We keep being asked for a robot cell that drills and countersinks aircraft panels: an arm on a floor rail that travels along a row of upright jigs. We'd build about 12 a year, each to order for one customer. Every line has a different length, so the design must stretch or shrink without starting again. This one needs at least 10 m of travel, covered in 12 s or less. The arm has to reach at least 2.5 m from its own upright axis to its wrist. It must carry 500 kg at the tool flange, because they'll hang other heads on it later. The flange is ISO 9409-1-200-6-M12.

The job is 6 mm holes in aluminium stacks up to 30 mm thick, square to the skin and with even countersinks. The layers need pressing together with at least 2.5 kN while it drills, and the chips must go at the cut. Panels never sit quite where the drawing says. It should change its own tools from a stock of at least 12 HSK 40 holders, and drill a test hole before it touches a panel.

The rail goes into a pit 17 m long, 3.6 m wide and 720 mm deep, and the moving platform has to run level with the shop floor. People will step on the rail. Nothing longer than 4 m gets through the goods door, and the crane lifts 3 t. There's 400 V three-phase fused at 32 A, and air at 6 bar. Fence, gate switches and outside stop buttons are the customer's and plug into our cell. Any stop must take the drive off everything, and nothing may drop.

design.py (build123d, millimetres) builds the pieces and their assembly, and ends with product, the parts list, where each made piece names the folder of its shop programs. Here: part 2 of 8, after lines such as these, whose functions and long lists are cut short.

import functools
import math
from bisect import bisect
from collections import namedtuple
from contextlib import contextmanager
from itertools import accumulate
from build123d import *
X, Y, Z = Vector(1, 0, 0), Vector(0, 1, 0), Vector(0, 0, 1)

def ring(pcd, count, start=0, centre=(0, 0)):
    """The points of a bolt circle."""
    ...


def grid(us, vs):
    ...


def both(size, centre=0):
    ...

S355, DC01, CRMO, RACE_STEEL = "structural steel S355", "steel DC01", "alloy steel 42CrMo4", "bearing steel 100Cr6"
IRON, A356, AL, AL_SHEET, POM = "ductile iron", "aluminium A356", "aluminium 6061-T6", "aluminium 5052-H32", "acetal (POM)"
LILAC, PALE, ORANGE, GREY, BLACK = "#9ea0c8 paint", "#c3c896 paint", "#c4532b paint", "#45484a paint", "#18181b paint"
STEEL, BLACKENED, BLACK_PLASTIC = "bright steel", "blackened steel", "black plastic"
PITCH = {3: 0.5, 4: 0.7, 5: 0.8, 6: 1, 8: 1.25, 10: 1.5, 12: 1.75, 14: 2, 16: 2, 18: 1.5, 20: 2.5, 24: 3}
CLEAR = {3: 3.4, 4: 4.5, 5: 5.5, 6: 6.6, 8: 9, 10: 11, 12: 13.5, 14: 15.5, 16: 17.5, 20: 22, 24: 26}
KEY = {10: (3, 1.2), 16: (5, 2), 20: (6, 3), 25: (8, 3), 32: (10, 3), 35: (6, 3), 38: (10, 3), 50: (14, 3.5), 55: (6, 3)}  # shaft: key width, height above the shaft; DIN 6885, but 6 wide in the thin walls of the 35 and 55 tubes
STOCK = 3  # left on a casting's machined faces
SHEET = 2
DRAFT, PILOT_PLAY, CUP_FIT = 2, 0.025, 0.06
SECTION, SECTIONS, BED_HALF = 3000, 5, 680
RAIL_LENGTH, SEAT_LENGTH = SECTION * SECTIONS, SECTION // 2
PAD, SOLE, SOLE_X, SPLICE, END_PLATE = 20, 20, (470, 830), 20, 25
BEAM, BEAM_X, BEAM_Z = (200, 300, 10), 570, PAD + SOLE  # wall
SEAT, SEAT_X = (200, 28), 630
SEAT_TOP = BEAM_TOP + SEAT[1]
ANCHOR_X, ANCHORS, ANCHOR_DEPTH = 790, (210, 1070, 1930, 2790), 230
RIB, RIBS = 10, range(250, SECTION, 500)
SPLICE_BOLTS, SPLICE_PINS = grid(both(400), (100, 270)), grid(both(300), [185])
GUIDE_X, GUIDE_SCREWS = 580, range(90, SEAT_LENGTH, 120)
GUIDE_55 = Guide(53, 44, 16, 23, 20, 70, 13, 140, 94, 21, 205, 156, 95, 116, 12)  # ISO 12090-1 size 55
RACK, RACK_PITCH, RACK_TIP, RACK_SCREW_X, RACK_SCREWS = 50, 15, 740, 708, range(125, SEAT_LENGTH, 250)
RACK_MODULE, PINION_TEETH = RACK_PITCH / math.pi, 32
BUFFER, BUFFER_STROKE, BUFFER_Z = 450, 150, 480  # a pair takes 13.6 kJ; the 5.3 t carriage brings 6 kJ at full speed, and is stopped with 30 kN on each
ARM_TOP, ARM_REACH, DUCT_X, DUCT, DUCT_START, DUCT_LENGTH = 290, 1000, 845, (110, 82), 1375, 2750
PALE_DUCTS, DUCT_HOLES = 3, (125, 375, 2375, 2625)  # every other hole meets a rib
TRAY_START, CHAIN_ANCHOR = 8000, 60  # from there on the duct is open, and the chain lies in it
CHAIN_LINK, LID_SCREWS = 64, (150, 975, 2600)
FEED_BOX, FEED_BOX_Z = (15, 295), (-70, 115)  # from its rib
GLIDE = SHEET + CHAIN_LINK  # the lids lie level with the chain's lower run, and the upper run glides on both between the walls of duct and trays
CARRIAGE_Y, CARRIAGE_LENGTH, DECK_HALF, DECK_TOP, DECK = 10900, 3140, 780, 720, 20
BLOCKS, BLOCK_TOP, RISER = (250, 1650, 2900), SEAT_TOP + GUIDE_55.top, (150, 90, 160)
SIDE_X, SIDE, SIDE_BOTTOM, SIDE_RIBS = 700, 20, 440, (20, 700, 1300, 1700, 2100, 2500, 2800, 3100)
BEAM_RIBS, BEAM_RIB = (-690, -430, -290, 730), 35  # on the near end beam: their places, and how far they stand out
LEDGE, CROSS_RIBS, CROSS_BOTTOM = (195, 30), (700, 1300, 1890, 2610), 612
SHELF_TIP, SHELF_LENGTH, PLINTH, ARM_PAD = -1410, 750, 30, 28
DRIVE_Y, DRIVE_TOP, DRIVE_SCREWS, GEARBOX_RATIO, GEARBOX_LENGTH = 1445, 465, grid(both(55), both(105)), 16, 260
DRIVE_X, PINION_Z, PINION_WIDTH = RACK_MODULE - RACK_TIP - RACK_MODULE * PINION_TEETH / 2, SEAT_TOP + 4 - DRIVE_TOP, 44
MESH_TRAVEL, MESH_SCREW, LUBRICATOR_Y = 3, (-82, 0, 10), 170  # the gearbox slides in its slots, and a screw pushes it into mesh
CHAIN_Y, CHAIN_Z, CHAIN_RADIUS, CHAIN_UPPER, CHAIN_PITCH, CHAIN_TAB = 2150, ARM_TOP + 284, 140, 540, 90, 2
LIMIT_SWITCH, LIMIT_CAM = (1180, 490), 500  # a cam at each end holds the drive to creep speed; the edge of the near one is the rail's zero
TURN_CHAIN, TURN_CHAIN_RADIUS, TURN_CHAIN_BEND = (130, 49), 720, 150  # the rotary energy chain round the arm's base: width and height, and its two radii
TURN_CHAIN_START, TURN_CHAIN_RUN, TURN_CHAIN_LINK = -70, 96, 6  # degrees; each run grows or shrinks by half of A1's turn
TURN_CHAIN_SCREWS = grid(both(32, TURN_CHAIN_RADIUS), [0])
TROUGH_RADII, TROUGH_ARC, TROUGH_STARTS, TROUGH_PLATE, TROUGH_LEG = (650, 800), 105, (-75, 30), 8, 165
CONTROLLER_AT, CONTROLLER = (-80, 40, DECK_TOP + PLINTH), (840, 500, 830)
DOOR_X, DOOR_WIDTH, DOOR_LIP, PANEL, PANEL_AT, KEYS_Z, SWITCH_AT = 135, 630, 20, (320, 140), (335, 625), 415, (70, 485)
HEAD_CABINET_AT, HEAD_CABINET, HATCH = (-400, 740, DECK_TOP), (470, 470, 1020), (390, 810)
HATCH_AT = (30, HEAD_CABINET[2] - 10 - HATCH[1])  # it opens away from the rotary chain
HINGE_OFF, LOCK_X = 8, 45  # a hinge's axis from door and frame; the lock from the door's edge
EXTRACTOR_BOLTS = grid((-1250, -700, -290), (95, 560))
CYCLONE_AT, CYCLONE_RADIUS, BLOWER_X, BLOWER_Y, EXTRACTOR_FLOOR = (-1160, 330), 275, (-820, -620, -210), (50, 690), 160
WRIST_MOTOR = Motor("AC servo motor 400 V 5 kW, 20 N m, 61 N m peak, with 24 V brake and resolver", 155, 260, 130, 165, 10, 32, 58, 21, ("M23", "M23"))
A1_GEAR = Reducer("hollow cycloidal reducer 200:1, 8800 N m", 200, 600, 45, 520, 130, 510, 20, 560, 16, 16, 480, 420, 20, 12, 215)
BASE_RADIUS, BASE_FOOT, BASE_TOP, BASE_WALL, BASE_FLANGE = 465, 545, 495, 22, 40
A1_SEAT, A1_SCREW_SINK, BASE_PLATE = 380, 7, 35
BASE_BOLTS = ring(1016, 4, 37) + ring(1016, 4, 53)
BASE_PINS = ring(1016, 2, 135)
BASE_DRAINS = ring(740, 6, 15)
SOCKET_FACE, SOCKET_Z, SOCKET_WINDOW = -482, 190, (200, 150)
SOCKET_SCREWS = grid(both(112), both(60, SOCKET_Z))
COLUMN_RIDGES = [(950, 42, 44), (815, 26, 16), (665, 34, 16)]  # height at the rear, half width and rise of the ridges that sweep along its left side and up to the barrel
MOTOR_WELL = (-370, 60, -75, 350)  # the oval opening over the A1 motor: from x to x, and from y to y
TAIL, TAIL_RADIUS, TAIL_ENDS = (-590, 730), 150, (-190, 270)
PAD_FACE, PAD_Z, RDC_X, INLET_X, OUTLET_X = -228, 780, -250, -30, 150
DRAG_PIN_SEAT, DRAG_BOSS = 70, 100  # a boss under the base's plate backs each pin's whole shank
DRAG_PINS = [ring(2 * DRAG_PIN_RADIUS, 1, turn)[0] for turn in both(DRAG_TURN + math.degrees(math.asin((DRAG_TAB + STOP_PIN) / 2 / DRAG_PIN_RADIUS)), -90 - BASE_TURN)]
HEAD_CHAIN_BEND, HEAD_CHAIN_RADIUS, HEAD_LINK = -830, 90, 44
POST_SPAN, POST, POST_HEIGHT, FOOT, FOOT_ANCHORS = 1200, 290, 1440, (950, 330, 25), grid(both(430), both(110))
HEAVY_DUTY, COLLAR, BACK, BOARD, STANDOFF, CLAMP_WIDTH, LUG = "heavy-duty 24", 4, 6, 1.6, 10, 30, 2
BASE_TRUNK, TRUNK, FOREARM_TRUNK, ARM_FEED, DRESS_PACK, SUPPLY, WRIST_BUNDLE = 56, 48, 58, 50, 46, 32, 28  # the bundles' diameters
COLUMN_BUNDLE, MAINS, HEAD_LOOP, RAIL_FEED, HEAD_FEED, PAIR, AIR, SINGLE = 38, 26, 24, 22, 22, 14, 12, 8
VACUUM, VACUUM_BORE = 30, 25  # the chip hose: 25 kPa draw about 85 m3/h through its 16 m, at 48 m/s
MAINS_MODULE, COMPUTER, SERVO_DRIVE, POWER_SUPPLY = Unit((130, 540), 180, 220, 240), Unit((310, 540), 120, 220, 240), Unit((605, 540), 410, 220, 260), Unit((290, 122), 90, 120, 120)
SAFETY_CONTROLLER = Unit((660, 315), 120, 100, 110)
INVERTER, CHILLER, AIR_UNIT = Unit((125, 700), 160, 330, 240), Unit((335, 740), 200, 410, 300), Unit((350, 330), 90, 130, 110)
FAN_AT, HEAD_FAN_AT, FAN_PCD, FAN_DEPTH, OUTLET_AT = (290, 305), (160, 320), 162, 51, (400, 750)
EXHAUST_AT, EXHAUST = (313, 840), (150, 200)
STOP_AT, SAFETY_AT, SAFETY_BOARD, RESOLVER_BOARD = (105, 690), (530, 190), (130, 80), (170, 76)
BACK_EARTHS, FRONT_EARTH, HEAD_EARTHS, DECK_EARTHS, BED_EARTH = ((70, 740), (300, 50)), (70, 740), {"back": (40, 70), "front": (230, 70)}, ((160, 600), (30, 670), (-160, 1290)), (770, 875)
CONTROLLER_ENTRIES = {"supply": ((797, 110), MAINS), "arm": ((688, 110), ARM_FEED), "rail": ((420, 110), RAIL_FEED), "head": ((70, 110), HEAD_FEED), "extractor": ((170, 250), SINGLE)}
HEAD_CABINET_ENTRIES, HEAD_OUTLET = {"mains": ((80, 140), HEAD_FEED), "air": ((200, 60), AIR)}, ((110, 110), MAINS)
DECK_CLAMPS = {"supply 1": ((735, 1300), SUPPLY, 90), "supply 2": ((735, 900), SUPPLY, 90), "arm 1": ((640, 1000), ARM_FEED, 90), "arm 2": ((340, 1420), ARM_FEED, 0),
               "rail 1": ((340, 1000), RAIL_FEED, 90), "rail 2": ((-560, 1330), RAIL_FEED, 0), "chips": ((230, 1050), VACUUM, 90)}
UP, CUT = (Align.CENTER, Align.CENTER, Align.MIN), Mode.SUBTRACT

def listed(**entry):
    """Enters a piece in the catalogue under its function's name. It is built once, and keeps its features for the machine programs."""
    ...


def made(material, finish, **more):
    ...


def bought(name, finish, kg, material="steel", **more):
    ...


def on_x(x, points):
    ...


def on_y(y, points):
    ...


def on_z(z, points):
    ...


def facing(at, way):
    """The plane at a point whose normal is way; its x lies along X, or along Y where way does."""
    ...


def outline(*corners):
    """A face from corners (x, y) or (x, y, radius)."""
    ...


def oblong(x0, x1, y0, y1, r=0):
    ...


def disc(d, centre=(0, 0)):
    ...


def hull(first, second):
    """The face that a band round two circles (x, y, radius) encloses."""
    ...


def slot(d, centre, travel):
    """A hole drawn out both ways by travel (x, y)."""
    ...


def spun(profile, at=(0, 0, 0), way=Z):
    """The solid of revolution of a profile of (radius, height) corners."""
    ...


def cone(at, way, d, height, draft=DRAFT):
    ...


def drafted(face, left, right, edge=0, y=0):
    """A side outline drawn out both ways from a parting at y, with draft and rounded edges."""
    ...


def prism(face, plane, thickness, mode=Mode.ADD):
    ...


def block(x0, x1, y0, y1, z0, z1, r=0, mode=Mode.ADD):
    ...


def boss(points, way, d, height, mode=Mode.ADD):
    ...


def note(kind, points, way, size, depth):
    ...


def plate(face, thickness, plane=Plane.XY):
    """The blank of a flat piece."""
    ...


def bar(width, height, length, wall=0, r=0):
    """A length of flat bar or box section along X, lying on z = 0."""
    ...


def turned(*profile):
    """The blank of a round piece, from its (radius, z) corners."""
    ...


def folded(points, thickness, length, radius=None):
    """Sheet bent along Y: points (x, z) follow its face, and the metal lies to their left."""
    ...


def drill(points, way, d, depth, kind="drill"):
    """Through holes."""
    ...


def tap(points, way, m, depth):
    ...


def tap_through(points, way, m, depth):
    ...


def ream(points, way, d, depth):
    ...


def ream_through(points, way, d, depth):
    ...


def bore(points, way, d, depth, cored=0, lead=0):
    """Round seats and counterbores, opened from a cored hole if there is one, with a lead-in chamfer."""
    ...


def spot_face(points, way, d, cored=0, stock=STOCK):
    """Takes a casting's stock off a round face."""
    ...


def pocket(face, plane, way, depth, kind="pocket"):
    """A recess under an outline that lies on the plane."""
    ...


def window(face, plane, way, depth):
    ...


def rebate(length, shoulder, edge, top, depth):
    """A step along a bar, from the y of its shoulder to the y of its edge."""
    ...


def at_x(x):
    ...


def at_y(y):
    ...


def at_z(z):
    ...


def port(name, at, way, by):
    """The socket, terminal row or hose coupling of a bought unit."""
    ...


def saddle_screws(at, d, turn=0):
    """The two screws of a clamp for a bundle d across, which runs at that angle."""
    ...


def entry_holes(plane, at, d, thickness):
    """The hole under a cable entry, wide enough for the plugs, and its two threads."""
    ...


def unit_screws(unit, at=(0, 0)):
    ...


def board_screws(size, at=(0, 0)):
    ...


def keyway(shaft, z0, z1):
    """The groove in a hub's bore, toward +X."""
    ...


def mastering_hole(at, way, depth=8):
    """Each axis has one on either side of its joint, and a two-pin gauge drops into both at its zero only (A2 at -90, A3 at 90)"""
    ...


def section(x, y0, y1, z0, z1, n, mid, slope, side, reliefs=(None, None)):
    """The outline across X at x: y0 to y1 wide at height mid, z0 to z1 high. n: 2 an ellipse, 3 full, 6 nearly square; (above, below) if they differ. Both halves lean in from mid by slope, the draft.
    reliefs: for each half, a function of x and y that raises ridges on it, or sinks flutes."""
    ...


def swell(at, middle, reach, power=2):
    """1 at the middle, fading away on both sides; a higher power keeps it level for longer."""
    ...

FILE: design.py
@made(S355, LILAC)
def make_end_plate():
    with BuildPart() as end:
        plate(oblong(*both(BED_HALF), PAD + 5, SEAT_TOP + 7), END_PLATE, Plane.XZ)
        tap_through(on_y(-END_PLATE, SPLICE_BOLTS), -Y, 20, END_PLATE)
    return end.part


@made(S355, LILAC)
def make_buffer_post():
    with BuildPart() as post:
        plate(outline((-80, SEAT_TOP + 7), (80, SEAT_TOP + 7), (60, BUFFER_Z + 42, 8), (-60, BUFFER_Z + 42, 8)), END_PLATE, Plane.XZ)
        tap_through([(0, 0, BUFFER_Z)], Y, 20, END_PLATE)
    return post.part


@bought("hydraulic shock absorber 64 x 150 stroke, 6800 J, with M20 stud", BLACKENED, 5.4, threads=[{"male": True, "d": 20, "pitch": 2.5, "from": [0, 0, 0], "to": [0, 0, -23]}])
def make_end_buffer():
    """Body and plunger are drawn as one, at rest"""
    barrel = BUFFER - BUFFER_STROKE - 25
    with BuildPart() as buffer:
        turned((0, -23), (10, -23), (10, 0), (40, 0), (40, 16), (32, 16), (32, barrel), (10, barrel), (10, BUFFER - 25), (24, BUFFER - 25), (24, BUFFER - 3), (21, BUFFER), (0, BUFFER))
    return buffer.part


@made(S355, LILAC)
def make_limit_cam():
    with BuildPart() as cam:
        bar(30, 12, LIMIT_CAM)
    return cam.part


@bought("inductive safety switch M16, 24 V, 5 mm range, two outputs, with lead", "nickel", 0.08, "brass", threads=[{"male": True, "d": 16, "pitch": PITCH[16], "from": [0, 0, 0], "to": [0, 0, -30]}])
def make_limit_switch():
    with BuildPart() as switch:
        boss([(0, 0, -30)], Z, 16, 45)
        prism(outline(*ring(25, 6)), Plane.XY, 5)
        port("lead", (0, 0, 15), Z, "mould")
    return switch.part


def anchor(depth, grip):
    """Stud, washer and nut; z = 0 is under the washer."""
    turned((0, -depth - grip), (12, -depth - grip), (12, 0), (22, 0), (22, 4), (12, 4), (12, 58), (10, 60), (0, 60))
    prism(outline(*ring(41.6, 6)), at_z(4), 21.5)


@bought("bonded floor anchor M24 x 330 with nut and washer", "zinc steel", 1.3)
def make_floor_anchor():
    with BuildPart() as stud:
        anchor(ANCHOR_DEPTH, BEAM_Z)
    return stud.part


@bought("bonded floor anchor M24 x 260 with nut and washer", "zinc steel", 1.05)
def make_magazine_anchor():
    with BuildPart() as stud:
        anchor(175, FOOT[2])
    return stud.part


@bought("expansion floor anchor M24 x 160 with nut and washer", "zinc steel", 0.7)
def make_outrigger_anchor():
    with BuildPart() as stud:
        anchor(80, PAD)
    return stud.part


@made(S355, LILAC)
def make_outrigger_foot():
    with BuildPart() as foot:
        plate(oblong(840, 1090, *both(115), 5), PAD)
        drill([(920, 0, PAD)], Z, 28, PAD)
    return foot.part


@made(S355, LILAC)
def make_outrigger_post():
    with BuildPart() as post:
        plate(oblong(*both(100), PAD, 150), 20, at_x(850))
        tap_through([(870, 0, 115)], X, 20, 20)
    return post.part


@made(S355, LILAC)
def make_outrigger_gusset():
    with BuildPart() as gusset:
        plate(outline((870, PAD), (1078, PAD), (1078, PAD + 12), (885, 145), (870, 145)), RIB, at_y(RIB / 2))
    return gusset.part


@made(DC01, PALE)
def make_cable_duct():
    """The lengths butt, and make one strip."""
    half, height = DUCT[0] / 2, DUCT[1]
    with BuildPart() as duct:
        folded([(-half, height), (-half, 0), (half, 0), (half, height)], SHEET, DUCT_LENGTH)
        drill(on_z(SHEET, grid([-30], DUCT_HOLES)), Z, CLEAR[5], SHEET)
        drill(on_z(SHEET, anchor_screws((TRAY_START + CHAIN_ANCHOR - DUCT_START) % DUCT_LENGTH)), Z, CLEAR[6], SHEET)
        drill(on_x(half, grid(LID_SCREWS, [GLIDE - 20])), X, CLEAR[4], SHEET)
    return duct.part


def anchor_screws(y=0):
    return grid([0], both(20, y))


def duct_lid(length):
    """One leg stands on the duct's floor, and the other is screwed to its outer wall."""
    wall = DUCT[0] / 2 - SHEET
    with BuildPart() as lid:
        folded([(wall, GLIDE - 32), (wall, GLIDE), (3 - wall, GLIDE), (3 - wall, SHEET)], 3, length, 3)
        tap_through(on_x(wall, grid([y for y in LID_SCREWS if y < length], [GLIDE - 20])), X, 4, 3)
    return lid.part


@made(DC01, GREY)
def make_duct_lid():
    return duct_lid(DUCT_LENGTH)


@made(DC01, GREY)
def make_short_duct_lid():
    return duct_lid((TRAY_START - DUCT_START) % DUCT_LENGTH)


@listed(material=DC01, finish=LILAC, folder="cable_duct")
def make_chain_tray():
    return make_cable_duct()


@made(S355, GREY)
def make_chain_anchor():
    with BuildPart() as pad:
        plate(oblong(*both(30), *both(40), 4), 10)
        tap_through(on_z(10, saddle_screws((0, 0), SUPPLY) + [(y, x) for x, y in anchor_screws()]), Z, 6, 10)
    return pad.part


Chain = namedtuple("Chain", "width height middle radius pitch bundle")  # middle: the height of its links over the end bracket's seat
RAIL_CHAIN, HEAD_CHAIN = Chain(88, CHAIN_LINK, CHAIN_LINK / 2 - 10, CHAIN_RADIUS, CHAIN_PITCH, SUPPLY), Chain(70, HEAD_LINK, HEAD_LINK / 2, HEAD_CHAIN_RADIUS, 46, HEAD_LOOP)


def chain_run(size, length, up):
    """Links along X from an end bracket, which lies under the cable clamp, and on through half of the bend, up or down."""
    start, bent_links = 34, round(math.pi / 2 * size.radius / size.pitch)
    hub = Pos(length, 0, size.middle + up * size.radius)
    links = [Pos(x, 0, size.middle) for x in range(start + 20, length - 20, size.pitch)]
    links += [hub * Rot(0, -up * 90 * (k + 0.5) / bent_links, 0) * Pos(0, 0, -up * size.radius) for k in range(bent_links)]
    with BuildPart() as chain:  # the side plates are drawn as one
        block(-20, start + 10, *both(size.width / 2), 0, CHAIN_TAB)
        for y in both(size.width / 2 - 3.5):
            block(start, length, *both(3.5, y), *both(size.height / 2, size.middle))
            revolve(at_x(length) * oblong(*both(3.5, y), *both(size.height / 2, size.middle)), Axis(hub.position, -Y * up), 89.9)
        with Locations(*(link * Pos(0, 0, z) for link in links for z in both(size.height / 2 - 6))):
            Box(24, size.width - 12, 5)
        drill(on_z(CHAIN_TAB, saddle_screws((0, 0), size.bundle)), Z, CLEAR[6], CHAIN_TAB)
    return chain.part


ENERGY_CHAIN = "energy chain 74 x 45 inside, radius 140, 6.6 m, with end brackets"


@bought(ENERGY_CHAIN, BLACK_PLASTIC, 8, "PA6")
def make_energy_chain():
    return chain_run(RAIL_CHAIN, CARRIAGE_Y + CHAIN_Y + 130 + CHAIN_UPPER - TRAY_START - CHAIN_ANCHOR, 1)


@bought(ENERGY_CHAIN, BLACK_PLASTIC, 0.7, "PA6")
def make_energy_chain_moving_end():
    return chain_run(RAIL_CHAIN, CHAIN_UPPER, -1)


@bought("feed box 400 V with 32 A fuses, earth terminal, network and air couplings, and a socket for the plant's stop buttons, gates, enabling switch, mode key and reset button", BLACK, 9)
def make_feed_box():
    with BuildPart() as box:
        (near, far), (low, high) = FEED_BOX, FEED_BOX_Z
        side = lambda less: outline((near + less, low + less, 75 - less), (far - less, low + less, 40 - less), (far - less, high - less, 12 - less), (near + less, high - less, 75 - less))
        prism(side(0), at_x(-60), 120)
        for x in (-66, 60):  # the lids
            prism(side(-4), at_x(x), 6)
        block(-50, 50, -15, RIBS.step + 15, 0, SHEET)
        prism(side(3), at_x(-57), 114, CUT)
        boss(on_x(66, grid((near + 70, far - 50), (low + 35, high - 35))), X, 18, 5)
        drill(on_z(SHEET, grid([-30], (0, RIBS.step))), Z, CLEAR[5], SHEET)
        port("mains", (0, far, 36), Y, "M40 4")
        port("network", (-38, far, 75), Y, "M12 8")
        port("air", (38, far, 75), Y, "fitting")
        port("stops", (0, far, 88), Y, "M17 12")
        port("plant stops", (0, near, 24), -Y, "M17 12")
        port("earth", (0, near + 110, low), -Z, "ferrule")
    return box.part


def guide_section(guide, play):
    w, n, h = guide.width / 2 + play, guide.width * 0.365 + play, guide.height
    right = [(w, -play), (w, h * 0.45 + play), (n, h * 0.58), (n, h * 0.68), (w, h * 0.8 - play), (w, h * 0.95 + play), (w - h * 0.05, h + play)]
    return outline(*right, *((-y, z) for y, z in right[::-1]))


def guide_rail(guide, length, screws):
    with BuildPart() as rail:
        prism(guide_section(guide, 0), Plane.YZ, length)
        with Locations(*((x, 0, guide.height) for x in screws)):
            CounterBoreHole(guide.hole / 2, guide.head / 2, guide.sink)
    return rail.part


def guide_block(guide):
    holes = on_z(guide.top, grid(both(guide.along / 2), both(guide.across / 2)))
    with BuildPart() as runner:
        block(*both(guide.steel / 2), *both(guide.body / 2), guide.gap, guide.top)
        block(*both(guide.steel / 2), *both(guide.block / 2), guide.top - guide.flange, guide.top)
        block(*both(guide.length / 2), *both(guide.body / 2 - 1), guide.gap, guide.top - 2)  # end caps with wipers
        prism(guide_section(guide, 0.05), at_x(-guide.length), 2 * guide.length, CUT)
        if guide.block > guide.body:
            drill(holes, Z, CLEAR[guide.screw], guide.flange)
        else:
            tap(holes, Z, guide.screw, 7)
    return runner.part


@bought("profile rail 55, 1500 long", "ground steel", 22.6, "bearing steel")
def make_guide_rail():
    return guide_rail(GUIDE_55, SEAT_LENGTH, GUIDE_SCREWS)


@bought("profile rail carriage 55, long flanged, 139 kN", STEEL, 7, "bearing steel")
def make_guide_block():
    return guide_block(GUIDE_55)


RACK_SET = "rack and pinion set, pitch 15, induction-hardened and ground"


@bought(RACK_SET, BLACKENED, 26)
def make_rack():
    tip, depth, lean = SEAT_X - RACK_TIP, 2.25 * RACK_MODULE, math.tan(math.radians(20))
    root, mouth = RACK_PITCH / 4 - 1.25 * RACK_MODULE * lean, RACK_PITCH / 4 + RACK_MODULE * lean
    teeth = [(k * RACK_PITCH + x, y) for k in range(SEAT_LENGTH // RACK_PITCH) for x, y in ((root, tip + depth), (mouth, tip), (RACK_PITCH - mouth, tip), (RACK_PITCH - root, tip + depth))]
    with BuildPart() as rack:
        prism(Face(Wire.make_polygon([(0, tip + RACK), (0, tip + depth), *teeth, (SEAT_LENGTH, tip + depth), (SEAT_LENGTH, tip + RACK)])), Plane.XY, RACK)
        with Locations(*on_z(RACK, grid(RACK_SCREWS, [SEAT_X - RACK_SCREW_X]))):
            CounterBoreHole(7, 10, 13)
    return rack.part


def half_tooth(module, teeth, radius, backlash):
    """Half the angle that a 20 degree involute tooth takes up at a radius."""
    involute = lambda angle: math.tan(angle) - angle
    base = module * teeth / 2 * math.cos(math.radians(20))
    return (math.pi / 2 - backlash / module) / teeth + involute(math.radians(20)) - involute(math.acos(min(base / radius, 1)))


@bought(RACK_SET, BLACKENED, 5.6)
def make_pinion():
    radii = [RACK_MODULE * (PINION_TEETH / 2 + k) for k in (-1.25, -0.8, -0.4, 0, 0.5, 1)]
    flank = lambda k, side: [Vector(r, 0).rotate(Axis.Z, 360 * k / PINION_TEETH + side * math.degrees(half_tooth(RACK_MODULE, PINION_TEETH, r, 0.15))) for r in radii]
    edges = []
    for k in range(PINION_TEETH):
        rising, falling = flank(k, -1), flank(k, 1)
        edges += [Edge.make_spline(rising), Edge.make_line(rising[-1], falling[-1]), Edge.make_spline(falling), Edge.make_line(falling[0], flank(k + 1, -1)[0])]
    with BuildPart() as pinion:
        prism(Face(Wire(edges)), Plane.XY, PINION_WIDTH)
        drill([(0, 0, PINION_WIDTH)], Z, 50, PINION_WIDTH)
        keyway(50, 0, PINION_WIDTH)
    return pinion.part


# ---------------------------------------------------------------- carriage

def cabinet_bolts(size):
    return grid((60, size[0] - 60), (70, size[1] - 70))


@made(S355, LILAC)
def make_deck():
    near, far, notch = SIDE, CARRIAGE_LENGTH - SIDE, -SIDE_X - SIDE
    with BuildPart() as deck:
        plate(outline((-DECK_HALF, near), (DECK_HALF, near), (DECK_HALF, far), (-DECK_HALF, far), (-DECK_HALF, DRIVE_Y + 130), (notch, DRIVE_Y + 130, 15), (notch, DRIVE_Y - 130, 15), (-DECK_HALF, DRIVE_Y - 130)),
              DECK, at_z(DECK_TOP - DECK))
        tap_through(on_z(DECK_TOP, [(HEAD_CABINET_AT[0] + x, HEAD_CABINET_AT[1] + y) for x, y in cabinet_bolts(HEAD_CABINET)] + EXTRACTOR_BOLTS[2:]), Z, 10, DECK)
        tap(on_z(DECK_TOP, [p for clamp in DECK_CLAMPS.values() for p in saddle_screws(*clamp)] + list(DECK_EARTHS)), Z, 6, 14)
    return deck.part


@made(S355, LILAC)
def make_carriage_side():
    with BuildPart() as side:
        plate(oblong(SIDE, CARRIAGE_LENGTH - SIDE, SIDE_BOTTOM, DECK_TOP - DECK), SIDE, at_x(-SIDE / 2))
        tap_through(on_x(SIDE / 2, [LIMIT_SWITCH]), X, 16, SIDE)
    return side.part


@made(S355, LILAC)
def make_side_rib():
    with BuildPart() as rib:
        plate(outline((SIDE_X + SIDE, SIDE_BOTTOM), (DECK_HALF - 25, SIDE_BOTTOM), (DECK_HALF, SIDE_BOTTOM + 40), (DECK_HALF, DECK_TOP - DECK), (SIDE_X + SIDE, DECK_TOP - DECK)), SIDE, at_y(SIDE / 2))
    return rib.part


@made(S355, LILAC)
def make_cross_rib():
    with BuildPart() as rib:
        plate(oblong(*both(SIDE_X), CROSS_BOTTOM, DECK_TOP - DECK), 25, at_y(12.5))
    return rib.part


@made(S355, LILAC)
def make_end_beam():
    with BuildPart() as beam:
        plate(oblong(*both(DECK_HALF), CROSS_BOTTOM, DECK_TOP + PLINTH, 4), SIDE, at_y(SIDE))
    return beam.part


@made(S355, LILAC)
def make_beam_rib():
    top = DECK_TOP + PLINTH
    with BuildPart() as rib:
        plate(outline((0, CROSS_BOTTOM), (0, top), (-BEAM_RIB, top, 10), (-BEAM_RIB, CROSS_BOTTOM, 10)), SIDE, at_x(-SIDE / 2))
    return rib.part


@made(S355, GREY)
def make_lifting_boss():
    with BuildPart() as bollard:
        turned((0, 0), (28, 0), (28, 22), (42, 22), (42, 32), (39, 35), (0, 35))
    return bollard.part


@made(S355, LILAC)
def make_carriage_ledge():
    with BuildPart() as ledge:
        bar(*LEDGE, CARRIAGE_LENGTH - 2 * SIDE)
    return ledge.part


@made(S355, LILAC)
def make_block_riser():
    with BuildPart() as riser:
        bar(RISER[0], RISER[1] + 10, RISER[2])
        rebate(RISER[2], GUIDE_55.block / 2, -RISER[0] / 2, RISER[1] + 10, 10)
        tap(on_z(RISER[1], grid(both(GUIDE_55.along / 2, RISER[2] / 2), both(GUIDE_55.across / 2))), Z, GUIDE_55.screw, 24)
    return riser.part


@made(S355, LILAC)
def make_arm_pad():
    length, (out, aside) = 260, ring(1016, 1, 8)[0]
    with BuildPart() as pad:
        bar(150, ARM_PAD, length)
        note("skim", [(0, 0, ARM_PAD)], Z, None, 2)
        tap_through(on_z(ARM_PAD, grid(both(aside, length / 2), [out - 508])), Z, 24, ARM_PAD)
        ream_through([(length / 2, 0, ARM_PAD)], Z, 20, ARM_PAD)
    return pad.part


@made(S355, LILAC)
def make_shelf():
    with BuildPart() as shelf:
        plate(oblong(SHELF_TIP, -DECK_HALF, SIDE, SHELF_LENGTH), 10, at_z(DECK_TOP - 10))
        tap_through(on_z(DECK_TOP, EXTRACTOR_BOLTS[:2]), Z, 10, 10)
    return shelf.part


@made(S355, LILAC)
def make_shelf_bracket():
    with BuildPart() as bracket:
        plate(outline((SHELF_TIP, 0), (SHELF_TIP, -30), (-DECK_HALF - 60, -138), (-DECK_HALF, -138), (-DECK_HALF, 0)), SIDE, at_y(SIDE))
    return bracket.part


@made(S355, LILAC)
def make_plinth_bar():
    with BuildPart() as plinth:
        bar(50, PLINTH, CONTROLLER[0])
        tap_through(on_z(PLINTH, grid((60, CONTROLLER[0] - 60), [0])), Z, 10, PLINTH)
    return plinth.part


@made(S355, LILAC)
def make_drive_plate():
    wall = -SIDE_X - SIDE - DRIVE_X
    with BuildPart() as seat:
        plate(outline((-115, -135, 20), (wall, -135), (wall, 205), (-115, 205, 20)), 25, at_z(-25))
        drill([(0, 0, 0)], Z, 130 + 2 * MESH_TRAVEL, 25)
        tap_through(on_z(0, DRIVE_SCREWS + [(0, LUBRICATOR_Y)]), Z, 12, 25)
    return seat.part


@made(S355, LILAC)
def make_mesh_lug():
    with BuildPart() as lug:
        plate(outline((-30, 0), (30, 0), (20, 28, 5), (-20, 28, 5)), 20, at_x(MESH_SCREW[0] - 26))
        tap_through([Vector(MESH_SCREW) - X * 6], X, 10, 20)
    return lug.part


def stud_thread(m, length):
    return [{"male": True, "d": m, "pitch": PITCH[m], "from": [0, 0, 0], "to": [0, 0, -length]}]


@bought("automatic grease lubricator 125 cm3, gas-driven, with M12 adapter", "light grey plastic", 0.2, "PA6", threads=stud_thread(12, 12))
def make_lubricator():
    with BuildPart() as cartridge:
        turned((3, -12), (6, -12), (6, 0), (11, 0), (11, 8), (33, 26), (33, 100, 6), (0, 100), (0, 20), (3, 20))
    return cartridge.part


@bought("grease brush for pinions on a swivel elbow, M12", "brass", 0.12, "brass", threads=stud_thread(12, 12))
def make_grease_brush():
    level, reach = -25 - PINION_Z - PINION_WIDTH / 2, LUBRICATOR_Y - RACK_MODULE * (PINION_TEETH / 2 + 1) - 0.5
    with BuildPart() as brush:  # drawn to the tips of the teeth that it wipes
        turned((0, -12), (6, -12), (6, 0), (9, 0), (9, level + 9), (0, level + 9))
        boss([(0, 0, level)], Y, 10, reach - 25)
        block(*both(12), reach - 30, reach, *both(PINION_WIDTH / 2, level), 3)
        boss([(0, 0, -12)], Z, 6, level + 16, CUT)
        boss([(0, 0, level)], Y, 5, reach, CUT)
    return brush.part


@made(S355, LILAC)
def make_chain_bracket():
    with BuildPart() as bracket:
        folded([(SIDE_X + SIDE, DECK_TOP - DECK - 30), (SIDE_X + SIDE, CHAIN_Z), (DUCT_X + 50, CHAIN_Z)], 8, 160, 18)
        tap_through(on_z(CHAIN_Z + 8, saddle_screws((DUCT_X, 130), SUPPLY, 90)), Z, 6, 8)
    return bracket.part


GEARBOX = "planetary gearbox 16:1, 1000 N m, low backlash, flange with slotted holes"


@bought(GEARBOX, GREY, 24)
def make_gearbox_case():
    motor = WRIST_MOTOR
    with BuildPart() as case:
        turned((0, -14), (64, -14), (65, -13), (65, 0), (80, 0), (80, 170), (62, 185), (62, GEARBOX_LENGTH), (0, GEARBOX_LENGTH))
        block(*both(82), *both(125), 0, 18, 15)
        block(*both(motor.square / 2), *both(motor.square / 2), GEARBOX_LENGTH - 30, GEARBOX_LENGTH, 15)
        add(spun([(0, -14), (25.05, -14), (25.05, 19.9), (55.1, 19.9), (55.1, 150.1), (24.05, 150.1), (24.05, 169.9), (30.1, 169.9), (30.1, 185.1), (24.05, 185.1), (24.05, GEARBOX_LENGTH), (0, GEARBOX_LENGTH)]), mode=CUT)
        bore([(0, 0, GEARBOX_LENGTH)], Z, motor.spigot, 5, lead=1)
        for at in DRIVE_SCREWS:
            window(slot(CLEAR[12], at, (MESH_TRAVEL, 0)), at_z(18), Z, 18)
        tap(on_z(GEARBOX_LENGTH, ring(motor.pcd, 4, 45)), Z, motor.screw, 19)
    return case.part


def keyed_shaft(d, z0, z1):
    """The key that a bought shaft comes with."""
    block(0, d / 2 + KEY[d][1], *both(KEY[d][0] / 2), z0, z1)


def input_gear(outside, z0, z1, shaft, depth, collar):
    """A reducer's input: a pinion sleeve, keyed to a shaft that enters from below."""
    r = outside / 2
    turned((0, z0), (r, z0), (r, collar), (r + 6, collar), (r + 6, collar + 15), (r, collar + 15), (r, z1), (0, z1))
    bore([(0, 0, z0)], -Z, shaft, depth, lead=1)
    keyway(shaft, z0, z0 + depth)


@bought(GEARBOX, STEEL, 9)
def make_gearbox_output():
    tip, collar = PINION_Z + 0.5, PINION_Z + PINION_WIDTH
    with BuildPart() as shaft:
        turned((0, tip), (24, tip), (25, tip + 1), (25, collar), (30, collar), (30, -15), (25, -15), (25, 20), (55, 20), (55, 150), (24.05, 150), (24.05, 110), (0, 110))
        keyed_shaft(50, tip + 2, tip + 42)
        tap([(0, 0, tip)], -Z, 12, 24)
    return shaft.part


@bought(GEARBOX, STEEL, 1)
def make_gearbox_input():
    with BuildPart() as sun:
        input_gear(48, 8, GEARBOX_LENGTH - 111, WRIST_MOTOR.shaft, 52, GEARBOX_LENGTH - 185)
    return sun.part


@made(S355, LILAC)
def make_trough_floor():
    inner, outer = ([Vector(r, 0).rotate(Axis.Z, a) for a in (0, TROUGH_ARC / 2, TROUGH_ARC)] for r in TROUGH_RADII)
    with BuildPart() as arc:
        plate(Face(Wire([Edge.make_three_point_arc(*outer), Edge.make_line(outer[2], inner[2]), Edge.make_three_point_arc(*inner[::-1]), Edge.make_line(inner[0], outer[0])])), TROUGH_PLATE)
        tap_through([Vector(p).rotate(Axis.Z, TURN_CHAIN_START - TROUGH_STARTS[0]) for p in on_z(TROUGH_PLATE, TURN_CHAIN_SCREWS)], Z, 6, TROUGH_PLATE)
    return arc.part


@made(S355, BLACK)
def make_trough_rim():
    radius, half = TROUGH_RADII[1], math.radians(TROUGH_ARC - 2) / 2
    leg = radius * math.tan(half) + 10
    tip = Vector(radius / math.cos(half), 0)
    ends = [tip + Vector(-math.sin(half), way * math.cos(half)) * leg for way in (1, -1)]
    with BuildPart() as rim:
        folded([(p.X, p.Y) for p in (ends[0], tip, ends[1])], 4, 50, radius)
    return rim.part


@made(S355, BLACK)
def make_trough_leg():
    with BuildPart() as leg:
        bar(60, 60, TROUGH_LEG, 4, 8)
    return leg.part

def turn_chain_run(up):
    """Closed links that run round Z from an end bracket, which lies on z = 0 and bears the hose's spigot, and on through half of the bend, up or down."""
    width, height = TURN_CHAIN
    turned_by = lambda turn: Plane.XZ.rotated((0, 0, turn))
    wall = lambda less: oblong(*both(width / 2 - less, TURN_CHAIN_RADIUS), *both(height / 2 - less, up * height / 2))
    links, end = (wall(0) - wall(4)).face(), turned_by(TURN_CHAIN_RUN)
    root, way = (Vector(TURN_CHAIN_RADIUS + 20, -80, height / 2), X) if up > 0 else (Vector(TURN_CHAIN_RADIUS, -20, -height / 2), -Y)  # the fixed end has an elbow
    with BuildPart() as chain:  # the links are drawn as one, without the hose inside them
        block(*both(45, TURN_CHAIN_RADIUS), -20, 50, *sorted((0, up * CHAIN_TAB)))
        block(*both(20, TURN_CHAIN_RADIUS), root.Y - 20 * way.X, 50, *sorted((0, up * (height - 5))), 4)
        boss([root], way, VACUUM, 35)
        note("port", [root + way * 35], way, ("hose", "fitting"), 0)
        revolve(turned_by(3) * links, Axis.Z, TURN_CHAIN_RUN - 3)
        revolve(end * links, Axis(Z * up * (height / 2 + TURN_CHAIN_BEND), end.x_dir * up), 89.9)
        for turn in range(TURN_CHAIN_LINK, TURN_CHAIN_RUN, TURN_CHAIN_LINK):
            pivot = turned_by(turn)
            boss([pivot.from_local_coords((TURN_CHAIN_RADIUS + width / 2 - 2, up * height / 2))], pivot.x_dir, 26, 4, CUT)
        drill(on_z(up * CHAIN_TAB, TURN_CHAIN_SCREWS), Z * up, CLEAR[6], CHAIN_TAB)
    return chain.part


ROTARY_CHAIN = "closed rotary energy chain 122 x 41 inside, radius 150, on a circle of 1440, 2.9 m, sold ready harnessed with a 25 mm suction hose that ends in a spigot on each bracket"


@bought(ROTARY_CHAIN, "#9ea0c8 plastic", 3.2, "PA6")
def make_rotary_chain():
    return turn_chain_run(1)


@bought(ROTARY_CHAIN, "#9ea0c8 plastic", 3.2, "PA6")
def make_rotary_chain_moving_end():
    return turn_chain_run(-1)


# ---------------------------------------------------------------- cabinets and extractor

def cabinet_shell(size):
    folded([(size[0], 4), (size[0], size[2]), (0, size[2])], SHEET, size[1])


def cabinet_side(size):
    with BuildPart() as side:
        plate(oblong(0, size[1], 4, size[2] - SHEET), SHEET, Plane.YZ)
    return side.part


def cabinet_wall(size, y, thickness, rim=SHEET):
    plate(outline((rim, rim + 2), (size[0] - rim, rim + 2), (size[0] - rim, size[2] - rim, 3), (rim, size[2] - rim)), thickness, at_y(y))


def back_screws(size):
    return grid((13, size[0] - 13), (40, *both(size[2] // 6, size[2] / 2), size[2] - 40))


def rear_frame(size):
    with BuildPart() as frame:
        cabinet_wall(size, size[1] - BACK, BACK)
        window(oblong(23, size[0] - 23, 22, size[2] - 22, 10), at_y(size[1] - 2 * BACK), -Y, BACK)
        tap_through(on_y(size[1] - 2 * BACK, back_screws(size)), -Y, 6, BACK)
    return frame.part


def mounting_wall(size, units, entries):
    """A cabinet's back, which carries its units."""
    inside = at_y(size[1] - BACK)
    cabinet_wall(size, size[1], BACK, SHEET + 1)
    drill(on_y(size[1] - BACK, back_screws(size)), -Y, CLEAR[6], BACK)
    tap_through(on_y(size[1] - BACK, [p for unit in units for p in unit_screws(unit, unit.at)]), -Y, 5, BACK)
    for at, d in entries.values():
        entry_holes(inside, at, d, BACK)
    return inside


def louvres(plane, way, thickness, at, half, fan=False, count=6):
    """Air slots that no finger passes. Under a fan they fill a circle between its four threads"""
    for z in range(-64, 65, 16) if fan else range(8 - 8 * count, 8 * count, 16):
        reach = round(math.sqrt(half ** 2 - z ** 2)) if fan else half
        window(oblong(*both(reach, at[0]), *both(5, at[1] + z), 5), plane, way, thickness)
    if fan:
        tap_through([plane.from_local_coords(p) for p in ring(FAN_PCD, 4, 45, at)], way, 4, thickness)


def cabinet_floor(size):
    plate(oblong(0, size[0], 0, size[1]), 4)
    drill(on_z(4, cabinet_bolts(size)), Z, CLEAR[10], 4)


def cabinet_door(width, height):
    """It lies face up, and y is its height."""
    folded([(width, 0), (width, DOOR_LIP), (0, DOOR_LIP), (0, 0)], SHEET, height)
    drill([(LOCK_X, height / 2 - 80, DOOR_LIP)], Z, 22.5, SHEET)


def door_end(width):
    """The strip that closes a door's top or bottom."""
    with BuildPart() as strip:
        plate(outline((SHEET, 0), (width - SHEET, 0), (width - SHEET, DOOR_LIP - SHEET, 3), (SHEET, DOOR_LIP - SHEET, 3)), SHEET, at_y(SHEET))
    return strip.part


@made(DC01, LILAC)
def make_controller_door_end():
    return door_end(DOOR_WIDTH)


@made(DC01, LILAC)
def make_head_cabinet_door_end():
    return door_end(HATCH[0])


@made(DC01, LILAC)
def make_controller_shell():
    with BuildPart() as shell:
        cabinet_shell(CONTROLLER)
    return shell.part


@made(DC01, LILAC)
def make_controller_side():
    return cabinet_side(CONTROLLER)


@made(DC01, LILAC)
def make_head_cabinet_side():
    return cabinet_side(HEAD_CABINET)


@made(DC01, LILAC)
def make_controller_frame():
    return rear_frame(CONTROLLER)


@made(DC01, LILAC)
def make_head_cabinet_frame():
    return rear_frame(HEAD_CABINET)


@made(DC01, LILAC)
def make_controller_floor():
    with BuildPart() as floor:
        cabinet_floor(CONTROLLER)
    return floor.part


@made(DC01, LILAC)
def make_controller_front():
    with BuildPart() as front:
        cabinet_wall(CONTROLLER, BACK, BACK)
        window(oblong(DOOR_X + 25, DOOR_X + DOOR_WIDTH - 25, 35, CONTROLLER[2] - 35, 10), at_y(0), -Y, BACK)
        drill(on_y(0, [SWITCH_AT, STOP_AT]), -Y, 22.5, BACK)
        tap_through(on_y(0, [FRONT_EARTH]), -Y, 6, BACK)
    return front.part


@made(DC01, LILAC)
def make_controller_back():
    with BuildPart() as back:
        inside = mounting_wall(CONTROLLER, (MAINS_MODULE, COMPUTER, SERVO_DRIVE, POWER_SUPPLY, SAFETY_CONTROLLER), CONTROLLER_ENTRIES)
        y = inside.origin.Y
        tap_through(on_y(y, BACK_EARTHS), -Y, 6, BACK)
        tap_through(on_y(y, board_screws(SAFETY_BOARD, SAFETY_AT)), -Y, 3, BACK)
        louvres(inside, -Y, BACK, FAN_AT, 72, fan=True)
        louvres(inside, -Y, BACK, OUTLET_AT, 120)
    return back.part


def door_screws():
    return grid(both(PANEL[0] / 2 - 10, PANEL_AT[0]), both(50, PANEL_AT[1])) + grid([u for x in both(100, PANEL_AT[0]) for u in both(70, x)], [KEYS_Z])


@made(DC01, LILAC)
def make_controller_door():
    with BuildPart() as door:
        cabinet_door(DOOR_WIDTH, CONTROLLER[2] - 20)
        window(oblong(*both(PANEL[0] / 2 - 22, PANEL_AT[0]), *both(PANEL[1] / 2 - 12, PANEL_AT[1]), 3), at_z(DOOR_LIP), Z, SHEET)
        for x in both(100, PANEL_AT[0]):
            window(oblong(*both(56, x), *both(12, KEYS_Z), 3), at_z(DOOR_LIP), Z, SHEET)
        drill(on_z(DOOR_LIP, door_screws()), Z, CLEAR[4], SHEET)
    return door.part


@made(DC01, LILAC)
def make_head_cabinet_shell():
    with BuildPart() as shell:
        cabinet_shell(HEAD_CABINET)
        for x in (255, 275, 295):
            window(oblong(*both(6, x), 90, HEAD_CABINET[1] - 90, 6), at_z(HEAD_CABINET[2]), Z, SHEET)
    return shell.part


@made(DC01, LILAC)
def make_head_cabinet_floor():
    with BuildPart() as floor:
        cabinet_floor(HEAD_CABINET)
    return floor.part


@made(DC01, LILAC)
def make_head_cabinet_back():
    with BuildPart() as back:
        inside = mounting_wall(HEAD_CABINET, (INVERTER, CHILLER, AIR_UNIT), HEAD_CABINET_ENTRIES)
        louvres(inside, -Y, BACK, HEAD_FAN_AT, 72, fan=True)
        tap_through(on_y(inside.origin.Y, [HEAD_EARTHS["back"]]), -Y, 6, BACK)
    return back.part


@made(DC01, LILAC)
def make_head_cabinet_front():
    with BuildPart() as front:  # it faces the arm
        cabinet_wall(HEAD_CABINET, BACK, BACK)
        window(oblong(HATCH_AT[0] + 25, HATCH_AT[0] + HATCH[0] - 25, HATCH_AT[1] + 25, HEAD_CABINET[2] - 35, 10), at_y(0), -Y, BACK)
        entry_holes(at_y(0), *HEAD_OUTLET, BACK)
        tap_through(on_y(0, [HEAD_EARTHS["front"]]), -Y, 6, BACK)
    return front.part


@made(DC01, LILAC)
def make_head_cabinet_door():
    with BuildPart() as door:
        cabinet_door(*HATCH)
        exhaust = (EXHAUST_AT[0] - HATCH_AT[0], EXHAUST_AT[1] - HATCH_AT[1])
        louvres(at_z(DOOR_LIP), Z, SHEET, exhaust, EXHAUST[0] / 2 - 5, count=12)
        louvres(at_z(DOOR_LIP), Z, SHEET, (HATCH[0] / 2, 190), 140, count=14)  # the condenser's fresh air
    return door.part


HINGE, LOCK, TONGUE_Z = "teardrop-section welding hinge, 14 across and 80 long", "quarter-turn cabinet lock with detent and spring clip", -BACK - 0.1


def hinge_half(way, seat):
    """Half the barrel along Z, with the flat by which it is welded."""
    add(spun([(0, 0), (7, 0), (7, 40, 5), (0, 40)], way=way))
    prism(Rot(0, 0, seat) * oblong(0, HINGE_OFF, *both(3)), at_z(18 * way.Z - 14), 28)


@bought(HINGE, LILAC, 0.058, "mild steel S235")
def make_hinge_pin():
    with BuildPart() as half:
        hinge_half(-Z, 0)
        boss([(0, 0, 0)], Z, 8, 29)
    return half.part


@bought(HINGE, LILAC, 0.035, "mild steel S235")
def make_hinge_sleeve():
    with BuildPart() as half:
        hinge_half(Z, 180)
        boss([(0, 0, 0)], Z, 8.2, 30, CUT)
    return half.part


@bought(LOCK, LILAC, 0.04, "zinc")
def make_door_lock():
    with BuildPart() as lock:
        turned((6.05, -5), (11, -5), (11, DOOR_LIP - 5), (11.6, DOOR_LIP - SHEET), (11, DOOR_LIP - SHEET), (11, DOOR_LIP), (14, DOOR_LIP), (13, DOOR_LIP + 3), (8.05, DOOR_LIP + 3), (8.05, 10), (6.05, 10))
    return lock.part


@bought(LOCK, "zinc steel", 0.03, "zinc")
def make_lock_insert():
    with BuildPart() as insert:
        turned((0, TONGUE_Z), (6, TONGUE_Z), (6, 10), (8, 10), (8, 14), (0, 14))
        block(*both(4), *both(4), TONGUE_Z - 3.5, DOOR_LIP + 2, 1)
        tap([(0, 0, TONGUE_Z - 3.5)], -Z, 5, 10)
    return insert.part


@bought("tongue 35 for a quarter-turn lock", "zinc steel", 0.025)
def make_lock_tongue():
    with BuildPart() as tongue:
        block(-35, 9, *both(9), TONGUE_Z - 4, TONGUE_Z, 4)
        block(*both(4.05), *both(4.05), TONGUE_Z - 4, TONGUE_Z, 1, CUT)
    return tongue.part


EXTRACTOR = "industrial chip extractor 400 V 4 kW with cyclone, bin and silenced blower"
CYCLONE_BANDS = [(245, 200, 14), (245, 275, 14), (245, 445, 14), (250, 545, 14), (268, 690, 14), (CYCLONE_RADIUS, 840, 50), (CYCLONE_RADIUS, 1005, 18), (CYCLONE_RADIUS, 1110, 20)]  # radius, height, width
BIN_LATCHES = [(345, 712), (305, 562), (280, 415)]  # reach from the drum's axis, height
BLOWER_VENTS = [(-726, 315, 700), *((x, *span) for x in (-505, -320) for span in ((325, 485), (530, 690)))]


@bought(EXTRACTOR, LILAC, 165)
def make_extractor():
    (left, step, right), (near, far), floor, middle = BLOWER_X, BLOWER_Y, EXTRACTOR_FLOOR, CYCLONE_AT[1]
    drum = [(0, floor), (245, floor), (245, 500), (250, 510), (250, 600), (268, 660), (268, 800), (CYCLONE_RADIUS, 820), (CYCLONE_RADIUS, 1130), (296, 1130), (296, 1155), (210, 1165), (200, 1180), (0, 1190)]
    with BuildPart() as extractor:
        block(-1330, right, near, far, floor - 30, floor, 10)
        for x, y in EXTRACTOR_BOLTS:
            block(*both(70, x), *both(45, y), 0, floor - 30)
            block(*both(64, x), *both(50, y), 4, floor - 30, mode=CUT)
        drill(on_z(4, EXTRACTOR_BOLTS), Z, CLEAR[10], 4)
        prism(outline((left, floor), (right, floor), (right, 820, 5), (step, 820), (step, 970, 5), (left, 970, 5)), at_y(far), far - near)
        block(left + 12, right - 12, near + 12, far - 12, floor, 806, mode=CUT)
        add(spun(drum, (*CYCLONE_AT, 0)))
        boss([(*CYCLONE_AT, floor + 12)], Z, 480, 950, CUT)
        block(-1265, -1110, near, near + 50, floor, 838)
        for reach, z in BIN_LATCHES:
            block(CYCLONE_AT[0] - reach, CYCLONE_AT[0] - 241, *both(40, middle), z, z + 28, 10)
        boss([(-720, middle, 970)], Z, 150, 140)
        with BuildLine() as pipe:
            FilletPolyline((*CYCLONE_AT, 1170), (*CYCLONE_AT, 1245), (-720, middle, 1245), (-720, middle, 1100), radius=50)
        sweep(facing((*CYCLONE_AT, 1170), Z) * disc(76), pipe.wire())
        boss([(x, middle, 1245) for x in (CYCLONE_AT[0] + 55, -800)], X, 96, 25)  # the clamps of the pipe's elbows
        port("mains", (right, 630, 280), X, "M23 4")
        boss([(right, 630, 420)], X, VACUUM + 8, 40)  # the suction inlet
        note("port", [(right + 40, 630, 420)], X, ("vacuum", "fitting"), 0)
    return extractor.part


@bought(EXTRACTOR, BLACK, 9)
def make_extractor_bands():
    with BuildPart() as bands:
        for radius, z, width in CYCLONE_BANDS:
            add(spun([(radius, z), (radius + 10, z), (radius + 10, z + width), (radius, z + width)], (*CYCLONE_AT, 0)))
            block(*both(15, CYCLONE_AT[0]), CYCLONE_AT[1] + radius + 2, CYCLONE_AT[1] + 290, z, z + width)
        block(*both(15, CYCLONE_AT[0]), CYCLONE_AT[1] + 282, CYCLONE_AT[1] + 292, 200, 1128)
        prism(oblong(CYCLONE_RADIUS, CYCLONE_RADIUS + 6, *both(5)), Plane((*CYCLONE_AT, 850), x_dir=(0.2, -1, 0)), 278)  # the drum's seam
        block(-1266, -1109, 0, BLOWER_Y[0] + 51, 0, 839, mode=CUT)
    return bands.part


def grille(length):
    with BuildPart() as louvre:
        block(*both(36), 0, length, 0, 5, 4)
        with Locations(*((0, y, 5) for y in range(16, length - 8, 16))):
            Box(58, 8, 6, mode=CUT)
    return louvre.part


@bought(EXTRACTOR, BLACK_PLASTIC, 0.06, "ABS")
def make_short_grille():
    return grille(160)


@bought(EXTRACTOR, BLACK_PLASTIC, 0.14, "ABS")
def make_long_grille():
    return grille(385)


# ---------------------------------------------------------------- arm castings

Casting = namedtuple("Casting", "skin room mouths")  # the outer body, the cored room, and the openings that carry the core


def runner(at, way, pull, width, above, below, length):
    """The halves of a runner that lies in the parting, from just inside the casting's skin."""
    lean = math.tan(math.radians(DRAFT))
    faces = [outline((-width / 2, 0), (width / 2, 0), (width / 2 - abs(h) * lean, h), (abs(h) * lean - width / 2, h)) for h in (above, -below) if h]
    return [Solid.extrude(Plane(Vector(at) - way * 8, x_dir=pull.cross(way), z_dir=way) * face, way * (8 + length)) for face in faces]


def as_cast(casting, at, way, *gate):
    """The casting with the pad that its gate leaves; gate is the pull, and the runner's width and heights"""
    add([casting.skin, *runner(at, way, *gate, 0)])
    note("gate", [at], way, gate, 0)
    add(casting.room.fuse(*casting.mouths), mode=CUT)


def plug(at, way, d, length):
    """A cored opening that lies in the parting."""
    return spun([(0, 0), (d / 2, 0), (d / 2, length), (0, length + d / 20)], at, way)


@functools.cache
def base_casting():
    under, inside, top = A1_SEAT - BASE_PLATE - STOCK, BASE_RADIUS - BASE_WALL, BASE_RADIUS - 14
    with BuildPart() as skin:
        add(spun([(0, -STOCK), (BASE_FOOT, -STOCK), (BASE_FOOT - 2, BASE_FLANGE + STOCK), (BASE_RADIUS, BASE_FLANGE + STOCK, 12), (top, BASE_TOP), (0, BASE_TOP)]))
        extrude(at_z(20) * oblong(SOCKET_FACE - 12, -380, *both(135), 10), SOCKET_Z + 85, taper=1.5)
    with BuildPart() as room:
        add(spun([(0, -STOCK), (inside, -STOCK), (inside - 9, under - 10), (inside - 19, under), (0, under)]))
        boss(on_z(A1_SEAT, DRAG_PINS), -Z, DRAG_BOSS, DRAG_PIN_SEAT, CUT)
        boss([(0, 0, under - 5)], Z, A1_GEAR.spigot - 2 * STOCK, 60)
        add(spun([(0, A1_SEAT + STOCK), (top - BASE_WALL - 6, A1_SEAT + STOCK), (top - BASE_WALL + 4, A1_SEAT + 12), (top - BASE_WALL + 4, BASE_TOP - 5), (0, BASE_TOP - 5)]))
    return Casting(skin.part, room.part, [cone((0, 0, -STOCK), -Z, 2 * inside, 50), cone((0, 0, BASE_TOP - 5), Z, 2 * (top - BASE_WALL + 4), 40)])


@made(IRON, GREY)
def make_base():
    gear = A1_GEAR
    with BuildPart() as base:
        as_cast(base_casting(), (BASE_FOOT + 1, 0, -STOCK), X, Z, 90, 28, 0)
        spot_face([(0, 0, 0)], -Z, 2 * BASE_FOOT + 4, 2 * (BASE_RADIUS - BASE_WALL) - 4)
        spot_face([(0, 0, A1_SEAT - BASE_PLATE)], -Z, gear.flange, gear.spigot - 2 * STOCK)
        spot_face([(0, 0, A1_SEAT)], Z, gear.flange + 6, gear.spigot - 2 * STOCK)
        bore([(0, 0, A1_SEAT)], Z, gear.spigot, gear.sunk + 2, gear.spigot - 2 * STOCK, 1)
        spot_face(on_z(BASE_FLANGE, BASE_BOLTS), Z, 50)
        drill(on_z(BASE_FLANGE, BASE_BOLTS), Z, CLEAR[24], BASE_FLANGE)
        ream(on_z(0, BASE_PINS), -Z, 20, 22)
        drill(on_z(A1_SEAT + STOCK, BASE_DRAINS), Z, CLEAR[6], BASE_PLATE + 2 * STOCK)
        drill(on_z(A1_SEAT, case_ring(gear)), Z, CLEAR[gear.case_screw], BASE_PLATE)
        pocket(oblong(*both(145), SOCKET_Z - 100, SOCKET_Z + 115, 8), at_x(SOCKET_FACE - 12), -X, 12)
        window(oblong(*both(SOCKET_WINDOW[0] / 2), *both(SOCKET_WINDOW[1] / 2, SOCKET_Z), 20), at_x(SOCKET_FACE), -X, 60)
        tap(on_x(SOCKET_FACE, SOCKET_SCREWS), -X, 8, 16)
        stop_seat(on_z(A1_SEAT, DRAG_PINS), Z, DRAG_PIN_SEAT + 1)
        mastering_hole((13 - BASE_RADIUS, 0, BASE_TOP - 20), -X)
    return base.part


def column_pad(less):
    """The raised panel that carries the resolver box and the cables' outlet."""
    return hull((RDC_X - 70, PAD_Z, 78 - less), (OUTLET_X, PAD_Z, 78 - less))


def column_relief(x, z):
    sweep = 200 * swell(x, 380, 260)
    return swell(x, -140, 440, 6) * sum(rise * swell(z, height + sweep * (height - 600) / 350, half) for height, half, rise in COLUMN_RIDGES)


def column_tail(wall=0):
    """With wall: the room inside."""
    (right, left), r = (end - math.copysign(wall, end) for end in TAIL_ENDS), TAIL_RADIUS - wall
    rim = [(r - 55, right), (r - 9, right + 45), (r, 0), (r - 8, left - 82), (r - 36, left - 24), (r - 94, left)] if wall else [(r - 30, right), (r - 9, right + 20), (r, 0), (r - 12, left, 110)]
    return spun([(0, right), *rim, (0, left)], (TAIL[0], 0, TAIL[1]), Y)


def motor_well():
    rim = Plane((0, 0, 0), x_dir=Z, z_dir=Y) * section(880, *MOTOR_WELL, 2.4, 0, math.tan(math.radians(DRAFT)), 0)
    return Solid.extrude(Face(rim), Z * 350) & drafted(oblong(-450, 170, 885, 1160), 380, 130)
